Subject: Bake cassettes for 200 mm wafers

Hello,

We run vacuum bake, vapour priming and polyimide cure ovens. Our present cassettes soften and outgas in them. We need a reusable 25-slot cassette (a wafer boat) that stays with the wafers through the oven. We expect to take 300 a year.

It sees 20 to 400 °C, pressures down to 0.1 mbar, hot nitrogen and HMDS vapour, then washing in deionised water or alcohol. It must rinse clean, with no closed pockets. Oven space is 260 mm wide, 250 mm from feet to mouth and 225 mm long, everything included. Empty mass must not exceed 1.3 kg.

Wafers are 200 x 0.725 mm, 53 g each. Our tools follow the SEMI E1 family:
- Slots at 6.35 ± 0.05 mm pitch, roots 1.5 to 1.9 mm wide, facing roots 201 to 203.5 mm apart.
- On the robot stage the wafers lie flat. The stage carries two bearing faces 120 mm apart, centre to centre, with the first slot 25.4 ± 0.25 mm from them. It locates a 6 mm round crossbar 114.3 mm from the foot faces. Wafer centres must lie within 1 mm of that bar's line.
- On its feet, 125 mm over the outsides, the boat carries the wafers upright. A locating bar enters 20 mm wide notches at the middle slot. A pusher 100 mm wide and 160 mm long rises between the feet.
- For batch transfer, two cassettes meet mouth to mouth and are rolled over. One mouth flange has two 4.5 mm pins, the other two holes, 5 mm along the pitch and 5.5 mm across. They sit 111 mm from the centre plane and 176 mm apart.

It must also stand steadily, loaded, on the end opposite the stage faces. Operators lift by whichever crossbar is nearest, so each should take a 100 N pull without permanent bending.

Regards,
Wafer processing

---

**What the oven and the wafers ask for**

Twenty-five wafers weigh 25 × 0.053 × 9.81 = 13 N, so the working load is small. Heat, cleanliness and slot position decide the design. The largest force is the 100 N hand.

PEEK melts near 343 °C, and heat-treated aluminium loses its temper well below 400 °C. Quartz survives the oven but not a knock on a bench. I choose 316L stainless steel throughout: it welds without losing its corrosion resistance and takes an electropolish. Over 380 K it grows about 17e-6 × 202 × 380 = 1.3 mm between facing slot roots, while the wafer grows about 0.3 mm. The play therefore opens with heat and nothing is pinched.

**An open frame instead of walls**

Two plain side walls of 2.5 mm sheet, 203 × 190 mm, would weigh 2 × 203 × 190 × 2.5 × 8e-6 = 1.5 kg before any teeth were added to guide the wafers. That is already over the limit, and they would screen the wafers from the vapour. Thinner walls would need pressed slots, and 300 boats a year do not carry press tools.

So each side becomes a ladder. Two end brackets stand 161 mm apart, with toothed strips between them and a toothed flange at the mouth. Two foot rails and two tie rods join the sides below. All 34 pieces are flat profiles, turned bars or small milled plates, and the frame comes to 1.22 kg.

**Where the wafer stops**

The wafer slides in from the mouth and stops on two lower combs, set 33.5° below its horizontal diameter. Their slot floors lie at 100 mm radius, so the wafer's centre falls on the crossbar's line.

The bracket arm that carries them runs at 45°. Setting the comb square to that arm would be the simpler layout, but its floor would be 45 − 33.5 = 11.5° off the rim's tangent and the wafer would sit on a cut edge. I turn the comb radial, and the rim meets the floor in mid-thickness.

**Keeping it flat on the robot stage**

With the wafers flat, the lower combs carry one side and the first row of side combs the other. A first row on the wafer's diameter would leave the wafer balanced over its support. I put the row 8 mm toward the mouth; its far face is 9 mm past the centre.

The side comb is also narrower where it meets the rim: about 1.59 mm, against 1.8 mm at the lower comb's root. The wafer therefore rests 0.11 mm higher at the front over 63 mm, a slope of 0.1° toward its seat.

**Guiding a leaning wafer**

Five side combs per side stand 17.5 mm apart. Their roots face each other at 202 mm, 1 mm clear of the wafer on each side. Their throats open only from 1.5 to 1.7 mm over the first 3 mm, which limits the lean, and then flare to 4.1 mm where the rounded tips begin.

I estimate that a leaning wafer can still stray about 2.0 mm when it reaches the lower combs. Teeth 9 mm long there would be 4.23 mm apart below their rounded tips, accept (4.23 − 0.725) / 2 = 1.75 mm and could be struck. Teeth 13 mm long open to 5.36 mm and accept 2.3 mm.

**Feet, stage faces and the plain end**

The foot rails are 2.5 mm plates, 125 mm over their outsides, with the notch at the middle slot. They leave 120 mm between them, and the tie rods leave 184 − 6 = 178 mm lengthwise for the pusher.

At the stage end, the bracket's outer face is 18.6 mm below the bearing plane. A rib that tall on the bracket would be awkward to hold true. Four 11 mm posts carry two small plates instead, each with a 7.6 mm rib. I mill these plates, because a folded rib would be rounded at its foot, where the shoulder of the rod between them needs a flat seat. The 6 mm rod between them lies 0.8 mm below the rib faces. Rails and flanges end 0.6 mm short of that plane, so only the ribs touch.

At the other end, a windowed end plate, 4 mm thick, on two 14.6 mm posts makes the standing face. Its front edge is 12.65 mm on the mouth side of the wafers' centre, so on the plate alone a loaded boat would tip toward its feet. Each foot rail therefore slopes down to a heel flush with the plate. The 19.5 mm windows in the rails save 2 × 178 × 19.5 × 2.5 × 8e-6 = 0.14 kg, and side arms only 8 mm wide on the plate a little more.

**Pins that enter together**

The flanges share one outline. One takes two pins, the other two holes. The play is ±0.25 mm along the pitch and ±0.5 mm across, the looser direction being the one in which the welded width varies. The narrowest slots on the wafer's way, the side combs' throats, leave at least (1.5 − 0.725) / 2 = 0.39 mm each way, so a 0.25 mm step between boats lets the wafer pass.

**Making 300 a year**

Flat pieces are laser-cut, which puts all 25 slots and the locating shoulders in one contour. Our laser needs a slot at least 0.7 of the sheet's thickness. The 1.8 mm roots suit 2.5 mm sheet, while the 1.5 mm throats need 2 mm sheet. Seats for rods, posts and pins are drilled.

Rods, posts and pins are turned, and their shoulders set the spacings. The frame is TIG-welded with ER316L filler and argon backing, stress-relieved and electropolished. Tabs and spigots pass right through and are welded to full depth; other seams are sealed or left open by 0.5 mm to rinse. We buy only sheet, bar and filler.

**Order of assembly**

1. For each side, fit the long post to the lower bracket from below, stand the lower comb and five side combs in its slots, then lay the upper bracket over their tabs.
2. Push on the flange. Add the short posts and, on the left side, the pins.
3. Join the foot rails with the tie rods. Bring the sides in from outside, hard against the rails' ears at the stage end, so that opposite slots share one datum.
4. Fit the end plate from below and the stage plates, joined by their rod, from above.
5. Relieve stress, skim both ribs in one set-up to 25.4 ± 0.25 mm from the first slot, and electropolish.

**Check against the brief**

- Space: met as drawn, 233 × 223.8 × 203.2 mm including pins, against 260 × 250 × 225 mm. The retainer isn't in that yet; it has 26.2 mm left at the mouth.
- Empty mass: 1.22 kg as drawn. The retainer adds up to 0.05 kg; the resulting 1.27 kg is to be checked on a scale, weld beads included.
- Slot roots: 202 mm between facing roots, met as drawn. Widths are drawn at 1.5 and 1.8 mm; the 1.5 mm lies on the lower limit, so it is to be tested with a gauge.
- Pitch and first-slot height: drawn at 6.35 and 25.4 mm; to be tested on a gauge after welding.
- Stage faces and crossbar: drawn with rib centres 120.2 mm apart and the 6 mm rod 114.3 mm from the foot faces; to be gauged along with the slots.
- Wafer centre on the crossbar line: nominally exact; to be tested with gauge wafers, along with the lean.
- Feet, notches and pusher: met, with 120 × 178 mm open.
- Batch transfer: to be tested with two welded boats.
- Standing on the plain end: met as drawn, on the plate and both heels; to be tested for rocking after welding.
- 400 °C, vacuum and vapours: the material suits them; outgassing and rinsing are to be tested.
- 100 N on a tie rod: met by calculation. With an 80 mm hand and free ends, the middle of the 6 mm rod sees 50 × (60 − 20) / 21.2 = 94 MPa, against a yield of about 170; a 5 mm rod would see 163 MPa. If the rails hold the ends rigidly, 4.1 mm spigots would see about 190 MPa, and the 5 mm ones see 190 × 6.8 / 12.3 = 105 MPa.
- 100 N on the stage-end rod: in doubt. If the posts act as hinges, 4.1 mm spigots would see 50 × 31 / 6.8 = 229 MPa. The 5 mm ones see 50 × 31 / 12.3 = 126 MPa and leave 1.25 mm of rib above them. The rod's middle sees 50 × (89.5 − 20) / 21.2 = 164 MPa, too near yield to pass without a pull test at 100 N. Before release, the share of that moment which the posts take has to be worked out; if it is too small, the rod needs a steel of higher yield, as the stage fixes its 6 mm.
- 100 N on the end plate's two crossbars: met by calculation. In 2.5 mm sheet with free ends the front one would see 50 × (89.5 − 20) / 13.2 = 263 MPa, and the rear one spans further. In the 4 mm plate even the rear one sees at most 50 × (105.5 − 20) / 33.9 = 126 MPa. If the posts hold the bar rigidly, each long one takes 100 × (3 × 179² − 80²) / (24 × 179) = 2090 N mm, and a 3.5 mm spigot would see about 500 MPa. The posts are therefore 7 mm with 6 mm spigots, which see 2090 / 21.2 = 99 MPa, in lugs 16 mm wide, which see 2090 / 16.7 = 125 MPa. The short posts, two to a side, see half of that.

Two more limits remain. Gravity alone holds the wafers, so they slide out if a single boat's mouth tips down, as it does when a loaded boat hangs from one tie rod. Broken wafers cut, so a removable retainer of at most 0.05 kg must lock across the mouth whenever a loaded boat is carried by hand. Until there is one, lifting a loaded boat by its crossbars is a missed need. And the steel must not be washed in hydrofluoric or hydrochloric acid.

The model that follows doesn't have the retainer. Where it bears on the wafers' rims, and a lock that neither seizes nor shakes open, have still to be worked out. I release no boat without it, nor before each crossbar has taken its 100 N in a pull test.

design.py (build123d, millimetres) builds the pieces and their assembly, and ends with product, the parts list, where each made piece names the folder of its shop programs. Its other words: joins: how the copies of a body hold; order: each copy with the way it comes from, and how far; carries: the load of its use; yearly: how many are made in a year; spec: the ratings, loads, sizes and flows of such a product.

FILE: design.py
"""Welded, electropolished 316L boat for 25 wafers of 200 mm, standing on its plain end."""
from math import radians, tan

from build123d import *


# The wafers' axis is z; the feet point to -y, the mouth to +y, the H-bar is on top.
STEEL = "stainless steel 316L"
SHEET = 2.5
LENGTH = 203.2
MID = LENGTH / 2
TAB, TAB_PLAY, TAB_SHOULDER = 5, 0.15, 0.75  # tabs in through slots; the weld's root takes up the shoulders
SPIGOT_PLAY, EDGE_BREAK = 0.1, 0.2  # ends of rods and posts
RELIEF = 0.6  # rails and flanges end short of the H-bar's datum
CORNER_R = 2.5

# Wafer slots to SEMI E1, 200 mm: 25 at 6.35, the first 25.4 from the H-bar ribs
WAFER = 200
SLOTS, PITCH = 25, 6.35
ROOT_X, ROOT_WIDTH = 101, 1.8
TOOTH, FLANK_ANGLE, TIP_R = 9, 8, 0.6
SEAT_TOOTH, SEAT_TIP_R = 13, 0.4  # the lower combs' long, pointed teeth catch a leaning wafer
THROAT = [(0, 1.5), (3, 1.7)]  # the side combs' close throat limits the lean and touches only the rim
FLARE = 2 * tan(radians(FLANK_ANGLE))

# Slot profiles: (distance from the root, width)
MOUTH_SLOT = [(0, ROOT_WIDTH), (TOOTH, ROOT_WIDTH + TOOTH * FLARE)]
GUIDE_SLOT = [*THROAT, MOUTH_SLOT[-1]]
SEAT_SLOT = [(0, ROOT_WIDTH), (SEAT_TOOTH, ROOT_WIDTH + SEAT_TOOTH * FLARE)]

# Combs: five guiding rows a side, and a slanted lower one on which the wafers stop
COMB_LENGTH, SPINE = 160, 4.5
RINSE_GAP = 0.5  # open seam between a comb's end and its bracket
GUIDE_SHEET = 2
ROWS, ROW_Y, ROW_PITCH = 5, 8, 17.5  # the first row carries a flat wafer ahead of its centre, sloping toward the seat
ARM_ANGLE = 45
SEAT_ANGLE = 33.5  # lower combs stand radial, not square to the arm, so plain slot floors lie tangent to the rim
TIP_X, SIDE_X = ROOT_X - TOOTH, ROOT_X + SPINE
STRIP_MID = (SPINE - TOOTH) / 2
SEAT = Rot(Z=-SEAT_ANGLE) * Pos(WAFER / 2, 0)
ROW_PLACES = [Pos(ROOT_X, ROW_Y + row * ROW_PITCH) for row in range(ROWS)]

# Mouth flanges: two transfer pins in one, two holes in the other, to SEMI E1
FLANGE_Y = 102
FLANGE_X, FLANGE_R = 116.5, 10  # outer lip
PIN_X, PIN_SPAN = 111, 176
PIN_D, PIN_HEIGHT, PIN_NOSE_R, PIN_SEAT = 4.5, 5, 1.5, 3.6  # the four pins of two boats enter at once
PIN_HOLE, PIN_HOLE_LENGTH = 5, 5.5  # close along the pitch, longer across for the welded width
PIN_PLACES = [(PIN_X - ROOT_X, s * PIN_SPAN / 2) for s in (-1, 1)]

# Foot rails
FOOT_X = 60
FOOT_Y, FOOT_BACK_Y, EAR_Y = -114.3, -82, -63
EAR_TOP_Y, EAR_BOTTOM_Y, EAR_TIP, EAR_R = -85, -68, 2.5, 4
FOOT_RELIEF = 5  # the foot's edge ends short of the plain end
HEEL_Y = -85  # from here the lower ear is flush with the plain end, so that the boat stands without rocking
TONGUE_Y = -75  # each bracket's tongue lies in a step of the ear, hard against it at the H-bar end
FOOT_WEB, FOOT_WINDOW, FOOT_WINDOW_R = 6.4, 19.5, 3.5
NOTCH_WIDTH, NOTCH_V, NOTCH_DEPTH, NOTCH_ROOT = 20, 4.5, 6, 3
TIE_D, TIE_Y, TIE_SPAN = 6, -81, 184
ROD_HOLE = 5.1  # 5 mm spigots take a 100 N pull on the rods

# End brackets, posts and end plate
BRACKET_IN = COMB_LENGTH / 2 + RINSE_GAP
BRACKET_OUT = BRACKET_IN + SHEET
POST_X, POST_Y, LUG_R = 89.5, 19, 8
POST_D, POST_HOLE = 7, 6.1  # the posts' full width and their spigots
BAR, WINDOW, WINDOW_R = 12.7, 25.4, 4.5
END_SHEET, END_ARM = 4, 8  # the end plate's crossbars are handles; its narrow side arms save mass
FRAME = WINDOW + 2 * BAR

# H-bar: the ribs' faces are the slots' datum, the rod lies across the wafers' axis
RIB_X, RIB_WIDTH, RIB_HEIGHT, RIB_R = 58.5, 3.2, 7.6, 1
HBAR_WIDTH, HBAR_WINDOW, HBAR_WINDOW_R, HBAR_D = 36, 26.5, 3.5, 6
HBAR_X, HBAR_Z = RIB_X + HBAR_WIDTH / 2, LENGTH - RIB_HEIGHT
HBAR_POSTS = [(POST_X - HBAR_X, y) for y in (-POST_Y, POST_Y)]

# Shouldered rods: diameter, length between shoulders, hole that takes the spigot, spigot length, first spigot's if it differs
TIE_ROD = (TIE_D, 2 * FOOT_X, ROD_HOLE, SHEET)
HBAR_ROD = (HBAR_D, 2 * RIB_X, ROD_HOLE, (HBAR_WIDTH - HBAR_WINDOW) / 2)  # spigots fill their seats up to the windows
SHORT_POST = (POST_D, HBAR_Z - MID - BRACKET_OUT, POST_HOLE, SHEET)  # sets the ribs' height over the first slot
LONG_POST = (POST_D, MID - BRACKET_OUT - END_SHEET, POST_HOLE, SHEET, END_SHEET)


def arm_point(x, offset):
    """The point at x on a line along the bracket's arm, offset outward from the lower slot roots."""
    start = (SEAT * Rot(Z=SEAT_ANGLE - ARM_ANGLE) * Pos(offset, 0)).position
    return x, start.Y + (x - start.X) * tan(radians(ARM_ANGLE))


def toothed_strip(slot, tip_r, back, length):
    """A strip along y with the wafer slots: roots at x = 0, teeth toward -x."""
    tooth = slot[-1][0]
    flank = [(-depth, width / 2) for depth, width in slot]
    with BuildSketch() as strip:
        with Locations((-tooth, 0)):
            Rectangle(tooth + back, length, align=(Align.MIN, Align.CENTER))
        with GridLocations(0, PITCH, 1, SLOTS):
            Polygon(*flank, *[(x, -y) for x, y in reversed(flank)], align=None, mode=Mode.SUBTRACT)
        fillet(strip.vertices().group_by(Axis.X)[0].sort_by(Axis.Y)[1:-1], tip_r)
    return strip.sketch


def tabbed_comb(slot, tip_r, thickness):
    with BuildPart() as comb:
        with BuildSketch():
            add(toothed_strip(slot, tip_r, SPINE, COMB_LENGTH))
            with Locations((STRIP_MID, 0)):
                with GridLocations(0, COMB_LENGTH + RINSE_GAP, 1, 2):
                    Rectangle(TAB + 2 * TAB_SHOULDER, RINSE_GAP)
                with GridLocations(0, BRACKET_IN + BRACKET_OUT, 1, 2):
                    Rectangle(TAB, SHEET)
        extrude(amount=thickness)
    return comb.part


def flange_blank():
    with BuildSketch() as outline:
        add(toothed_strip(MOUTH_SLOT, TIP_R, FLANGE_X - ROOT_X, LENGTH - 2 * RELIEF))
        fillet(outline.vertices().group_by(Axis.X)[-1], FLANGE_R)
        with Locations((STRIP_MID, 0)), GridLocations(0, BRACKET_IN + BRACKET_OUT, 1, 2):
            Rectangle(TAB + TAB_PLAY, SHEET + TAB_PLAY, mode=Mode.SUBTRACT)
    return outline.sketch


def shouldered_rod(diameter, span, hole, spigot, first=None):
    """Shoulders at z = 0 and z = span, and a spigot beyond each."""
    first = first or spigot
    with BuildPart() as rod:
        with Locations((0, 0, span / 2)):
            Cylinder(diameter / 2, span)
        with Locations((0, 0, (span + spigot - first) / 2)):
            Cylinder((hole - SPIGOT_PLAY) / 2, span + first + spigot)
        rims = rod.edges().filter_by(GeomType.CIRCLE).sort_by(Axis.Z)
        chamfer([rims[0], rims[-1]], EDGE_BREAK)
    return rod.part


def make_comb():
    return tabbed_comb(GUIDE_SLOT, TIP_R, GUIDE_SHEET)


def make_lower_comb():
    return tabbed_comb(SEAT_SLOT, SEAT_TIP_R, SHEET)


def make_mouth_flange():
    with BuildPart() as flange:
        with BuildSketch():
            add(flange_blank())
            with Locations(*PIN_PLACES):
                SlotOverall(PIN_HOLE_LENGTH, PIN_HOLE, mode=Mode.SUBTRACT)
        extrude(amount=SHEET)
    return flange.part


def make_pin_flange():
    with BuildPart() as flange:
        with BuildSketch():
            add(flange_blank())
        extrude(amount=SHEET)
        with Locations(*PIN_PLACES):
            Hole(PIN_SEAT / 2)
    return flange.part


def make_end_bracket():
    with BuildPart() as bracket:
        with BuildSketch():
            # leg and arm; the arm butts on the foot rail and ends in a tongue
            Polygon((SIDE_X, FLANGE_Y), (TIP_X, FLANGE_Y), arm_point(TIP_X, -TOOTH), arm_point(FOOT_X, -TOOTH),
                    (FOOT_X, TONGUE_Y), (FOOT_X + SHEET, TONGUE_Y), arm_point(FOOT_X + SHEET, SPINE),
                    arm_point(SIDE_X, SPINE), align=None)
            with Locations((TIP_X, -POST_Y), (TIP_X, POST_Y)):  # lugs for the posts
                SlotCenterToCenter(2 * (TIP_X - POST_X), 2 * LUG_R)
            with Locations((ROOT_X + STRIP_MID, FLANGE_Y + SHEET / 2)):
                Rectangle(TAB, SHEET)
            for places, thickness in (([SEAT], SHEET), (ROW_PLACES, GUIDE_SHEET)):
                with Locations(*places), Locations((STRIP_MID, 0)):
                    Rectangle(TAB + TAB_PLAY, thickness + TAB_PLAY, mode=Mode.SUBTRACT)
        extrude(amount=SHEET)
        with Locations((POST_X, -POST_Y), (POST_X, POST_Y)):
            Hole(POST_HOLE / 2)
    return bracket.part


def make_foot_rail():
    top, bottom, ear = MID - RELIEF, FOOT_RELIEF - MID, BRACKET_OUT + EAR_TIP
    with BuildPart() as rail:
        with BuildSketch() as outline:
            Polygon((FOOT_Y, bottom), (HEEL_Y, -MID), (EAR_BOTTOM_Y, -MID), (EAR_Y, -ear), (EAR_Y, ear), (EAR_TOP_Y, top),
                    (FOOT_Y, top), align=None)
            fillet(outline.vertices().sort_by(Axis.X)[2:], EAR_R)
            fillet(outline.vertices().sort_by(Axis.X)[:2], CORNER_R)
            # room for the wafers, and for the brackets' tongues
            for front, half, play in ((FOOT_BACK_Y, BRACKET_IN, 0), (TONGUE_Y, BRACKET_OUT, TAB_PLAY)):
                with Locations((front, half)):
                    Rectangle(EAR_Y - front, 2 * half + play, align=(Align.MIN, Align.MAX), mode=Mode.SUBTRACT)
            for low, high in ((bottom + FOOT_WEB, -FOOT_WEB / 2), (FOOT_WEB / 2, top - FOOT_WEB)):
                with Locations((FOOT_Y + FOOT_WEB, low)):
                    RectangleRounded(FOOT_WINDOW, high - low, FOOT_WINDOW_R, align=Align.MIN, mode=Mode.SUBTRACT)
            with Locations((FOOT_Y, 0)):  # centring notch at the middle slot
                Polygon((0, -NOTCH_WIDTH / 2), (NOTCH_V, 0), (0, NOTCH_WIDTH / 2), align=None, mode=Mode.SUBTRACT)
                SlotOverall(2 * NOTCH_DEPTH, NOTCH_ROOT, mode=Mode.SUBTRACT)
        extrude(amount=SHEET)
        with Locations((TIE_Y, 0)), GridLocations(0, TIE_SPAN, 1, 2):
            Hole(ROD_HOLE / 2)
    return rail.part


def make_end_plate():
    front = POST_Y - BAR / 2
    from_front = (Align.CENTER, Align.MIN)
    with BuildPart() as plate:
        with BuildSketch() as outline:
            with Locations((0, front)):
                Rectangle(2 * SIDE_X, FLANGE_Y - front, align=from_front)
            fillet(outline.vertices().group_by(Axis.Y)[0], CORNER_R)
            with Locations((0, front + BAR)):  # window between the crossbars
                RectangleRounded(2 * (SIDE_X - END_ARM), WINDOW, WINDOW_R, align=from_front, mode=Mode.SUBTRACT)
            with Locations((0, front + FRAME)):  # open toward the mouth
                RectangleRounded(2 * (SIDE_X - END_ARM), FLANGE_Y, WINDOW_R, align=from_front, mode=Mode.SUBTRACT)
        extrude(amount=END_SHEET)
        with Locations((-POST_X, POST_Y), (POST_X, POST_Y)):
            Hole(POST_HOLE / 2)
    return plate.part


def make_h_bar_plate():
    with BuildPart() as plate:
        with BuildSketch(Plane.XZ) as section:
            with Locations((-HBAR_WIDTH / 2, 0)):
                Rectangle(HBAR_WIDTH, SHEET, align=Align.MIN)
                Rectangle(RIB_WIDTH, RIB_HEIGHT, align=Align.MIN)
            fillet(section.vertices().sort_by_distance((RIB_WIDTH - HBAR_WIDTH / 2, SHEET))[0], RIB_R)
        extrude(amount=FRAME / 2, both=True)
        fillet(plate.edges().filter_by(Axis.Z).group_by(Axis.X)[-1], CORNER_R)
        with BuildSketch():
            RectangleRounded(HBAR_WINDOW, WINDOW, HBAR_WINDOW_R)
        extrude(amount=SHEET, mode=Mode.SUBTRACT)
        with Locations(*HBAR_POSTS):
            Hole(POST_HOLE / 2)
        with BuildSketch(Plane.YZ), Locations((0, RIB_HEIGHT / 2)):  # the rod's seat
            Circle(ROD_HOLE / 2)
        extrude(amount=-HBAR_WIDTH / 2, mode=Mode.SUBTRACT)
    return plate.part


def make_h_bar_rod():
    return shouldered_rod(*HBAR_ROD)


def make_tie_rod():
    return shouldered_rod(*TIE_ROD)


def make_short_post():
    return shouldered_rod(*SHORT_POST)


def make_long_post():
    return shouldered_rod(*LONG_POST)


def make_transfer_pin():
    with BuildPart() as pin:
        with BuildSketch():
            Circle((PIN_SEAT - SPIGOT_PLAY) / 2)
        extrude(amount=SHEET)
        with BuildSketch(Plane.XY.offset(SHEET)):
            Circle(PIN_D / 2)
        extrude(amount=PIN_HEIGHT)
        fillet(pin.edges().sort_by(Axis.Z)[-1], PIN_NOSE_R)
        chamfer(pin.edges().sort_by(Axis.Z)[0], EDGE_BREAK)
    return pin.part


if __name__ == "__main__":
    comb, lower_comb, bracket, rail = make_comb(), make_lower_comb(), make_end_bracket(), make_foot_rail()
    h_bar_plate, tie_rod, pin = make_h_bar_plate(), make_tie_rod(), make_transfer_pin()
    short_post, long_post = make_short_post(), make_long_post()
    right, left = sides = [Pos(Z=MID), Pos(Z=MID) * Rot(Y=180)]  # the left side is the right one turned over
    upright, across = Rot(X=90), Plane.YZ.location
    mouth = Pos(ROOT_X, FLANGE_Y + SHEET) * upright
    assembly = Compound(children=[
        *[Pos(x, 0, MID) * across * rail for x in (FOOT_X, -FOOT_X - SHEET)],  # Foot rail
        *[Pos(-FOOT_X, TIE_Y, MID + s * TIE_SPAN / 2) * across * tie_rod for s in (-1, 1)],  # Tie rod
        *[side * Pos(Z=z) * bracket for side in sides for z in (-BRACKET_OUT, BRACKET_IN)],  # End bracket
        *[side * SEAT * Pos(Y=SHEET / 2) * upright * lower_comb for side in sides],  # Lower comb
        *[side * place * Pos(Y=GUIDE_SHEET / 2) * upright * comb for side in sides for place in ROW_PLACES],  # Comb
        right * mouth * make_mouth_flange(),  # Mouth flange-1
        left * mouth * make_pin_flange(),  # Pin flange-1
        *[Pos(-PIN_X, FLANGE_Y, MID + z) * Rot(X=-90) * pin for _, z in PIN_PLACES],  # Transfer pin
        *[Pos(x, POST_Y, END_SHEET) * long_post for x in (POST_X, -POST_X)],  # Long post
        Location() * make_end_plate(),  # End plate-1
        *[Pos(x, y, MID + BRACKET_OUT) * short_post for x in (POST_X, -POST_X) for y in (-POST_Y, POST_Y)],  # Short post
        *[Rot(Z=turn) * Pos(HBAR_X, 0, HBAR_Z) * h_bar_plate for turn in (0, 180)],  # H-bar plate
        Pos(-RIB_X, 0, HBAR_Z + RIB_HEIGHT / 2) * across * make_h_bar_rod(),  # H-bar rod-1
    ])


def welds(copy, piece, numbers):
    """TIG with ER316L filler, argon-backed: tabs and spigots are fused right through and dressed flush,
    and the seams at flanges and tongues are sealed all round, so that no pocket is left."""
    return [[f"{piece}-{n}", copy, "weld"] for n in numbers]


def put(piece, numbers, way):
    return {"put": [f"{piece}-{n}" for n in numbers], "from": way, "travel": 20}


RIGHT_COMBS, LEFT_COMBS = range(1, ROWS + 1), range(ROWS + 1, 2 * ROWS + 1)
ABOVE, BELOW, LEFT, RIGHT, BEHIND = [0, 0, 1], [0, 0, -1], [-1, 0, 0], [1, 0, 0], [0, 1, 0]
PIECES = {"Foot rail": 2, "Tie rod": 2, "End bracket": 4, "Lower comb": 2, "Comb": 2 * ROWS, "Mouth flange": 1,
          "Pin flange": 1, "Transfer pin": 2, "Long post": 2, "End plate": 1, "Short post": 4, "H-bar plate": 2,
          "H-bar rod": 1}

product = {
    "name": "Stainless steel boat for 200 mm wafers",
    "yearly": 300,
    "pieces": {name: {"folder": name.lower().replace(" ", "_").replace("-", "_"), "material": STEEL,
                      "finish": "polished stainless steel"} for name in PIECES},  # electropolished
    "joins": [  # welded in a fixture; the beads are not drawn
        *welds("Foot rail-1", "Tie rod", [1, 2]), *welds("Foot rail-2", "Tie rod", [1, 2]),
        *welds("Lower comb-1", "End bracket", [1, 2]), *welds("Lower comb-2", "End bracket", [3, 4]),
        *welds("End bracket-1", "Comb", RIGHT_COMBS), *welds("End bracket-2", "Comb", RIGHT_COMBS),
        *welds("End bracket-3", "Comb", LEFT_COMBS), *welds("End bracket-4", "Comb", LEFT_COMBS),
        *welds("Mouth flange-1", "End bracket", [1, 2]), *welds("Pin flange-1", "End bracket", [3, 4]),
        *welds("Pin flange-1", "Transfer pin", [1, 2]),
        *welds("Foot rail-1", "End bracket", [1, 2]), *welds("Foot rail-2", "End bracket", [3, 4]),
        *welds("End bracket-1", "Long post", [1]), *welds("End bracket-4", "Long post", [2]),
        *welds("End plate-1", "Long post", [1, 2]),
        *welds("End plate-1", "Mouth flange", [1]), *welds("End plate-1", "Pin flange", [1]),
        *welds("End bracket-2", "Short post", [1, 2]), *welds("End bracket-3", "Short post", [3, 4]),
        *welds("H-bar plate-1", "Short post", [1, 2]), *welds("H-bar plate-2", "Short post", [3, 4]),
        *welds("H-bar rod-1", "H-bar plate", [1, 2]),
    ],
    "order": [
        {"group": "right side", "steps": [
            {"put": ["End bracket-1"]}, put("Long post", [1], BELOW),
            put("Lower comb", [1], ABOVE), put("Comb", RIGHT_COMBS, ABOVE), put("End bracket", [2], ABOVE),
            put("Mouth flange", [1], BEHIND), put("Short post", [1, 2], ABOVE)]},
        {"group": "left side", "steps": [
            {"put": ["End bracket-4"]}, put("Long post", [2], BELOW),
            put("Lower comb", [2], ABOVE), put("Comb", LEFT_COMBS, ABOVE), put("End bracket", [3], ABOVE),
            put("Pin flange", [1], BEHIND), put("Transfer pin", [1, 2], BEHIND), put("Short post", [3, 4], ABOVE)]},
        {"group": "H-bar", "steps": [{"put": ["H-bar plate-1"]}, put("H-bar rod", [1], LEFT), put("H-bar plate", [2], LEFT)]},
        {"put": ["Foot rail-1"]}, put("Tie rod", [1, 2], LEFT), put("Foot rail", [2], LEFT),
        {"put": ["@right side"], "from": RIGHT, "travel": 20},
        {"put": ["@left side"], "from": LEFT, "travel": 20},
        put("End plate", [1], BELOW),
        {"put": ["@H-bar"], "from": ABOVE, "travel": 20},
    ],
    "carries": [{"on": ["Lower comb-1", "Lower comb-2", "Comb-1", "Comb-6"], "newtons": 13}],  # 25 wafers of 53 g
    "spec": {"size": [2 * FLANGE_X, FLANGE_Y + SHEET + PIN_HEIGHT - FOOT_Y, LENGTH], "grams": 1220,
             "wafer": WAFER, "range_c": [20, 400], "bake_c": 400, "mbar": 0.1, "meets": ["N2", "HMDS", "DI water"],
             "wetted": [f"{name}-{n + 1}" for name, count in PIECES.items() for n in range(count)],
             "loads": [{"on": copy, "newtons": 100, "way": BELOW} for copy in ("H-bar rod-1", "Tie rod-2")],  # a hand
             "mates": [["Comb-1", "wafer slots 200", [0, ROW_Y + GUIDE_SHEET / 2, MID], BEHIND],
                       ["H-bar rod-1", "H-bar"], ["Foot rail-1", "centre notch"], ["Pin flange-1", "transfer pins"]]},
}
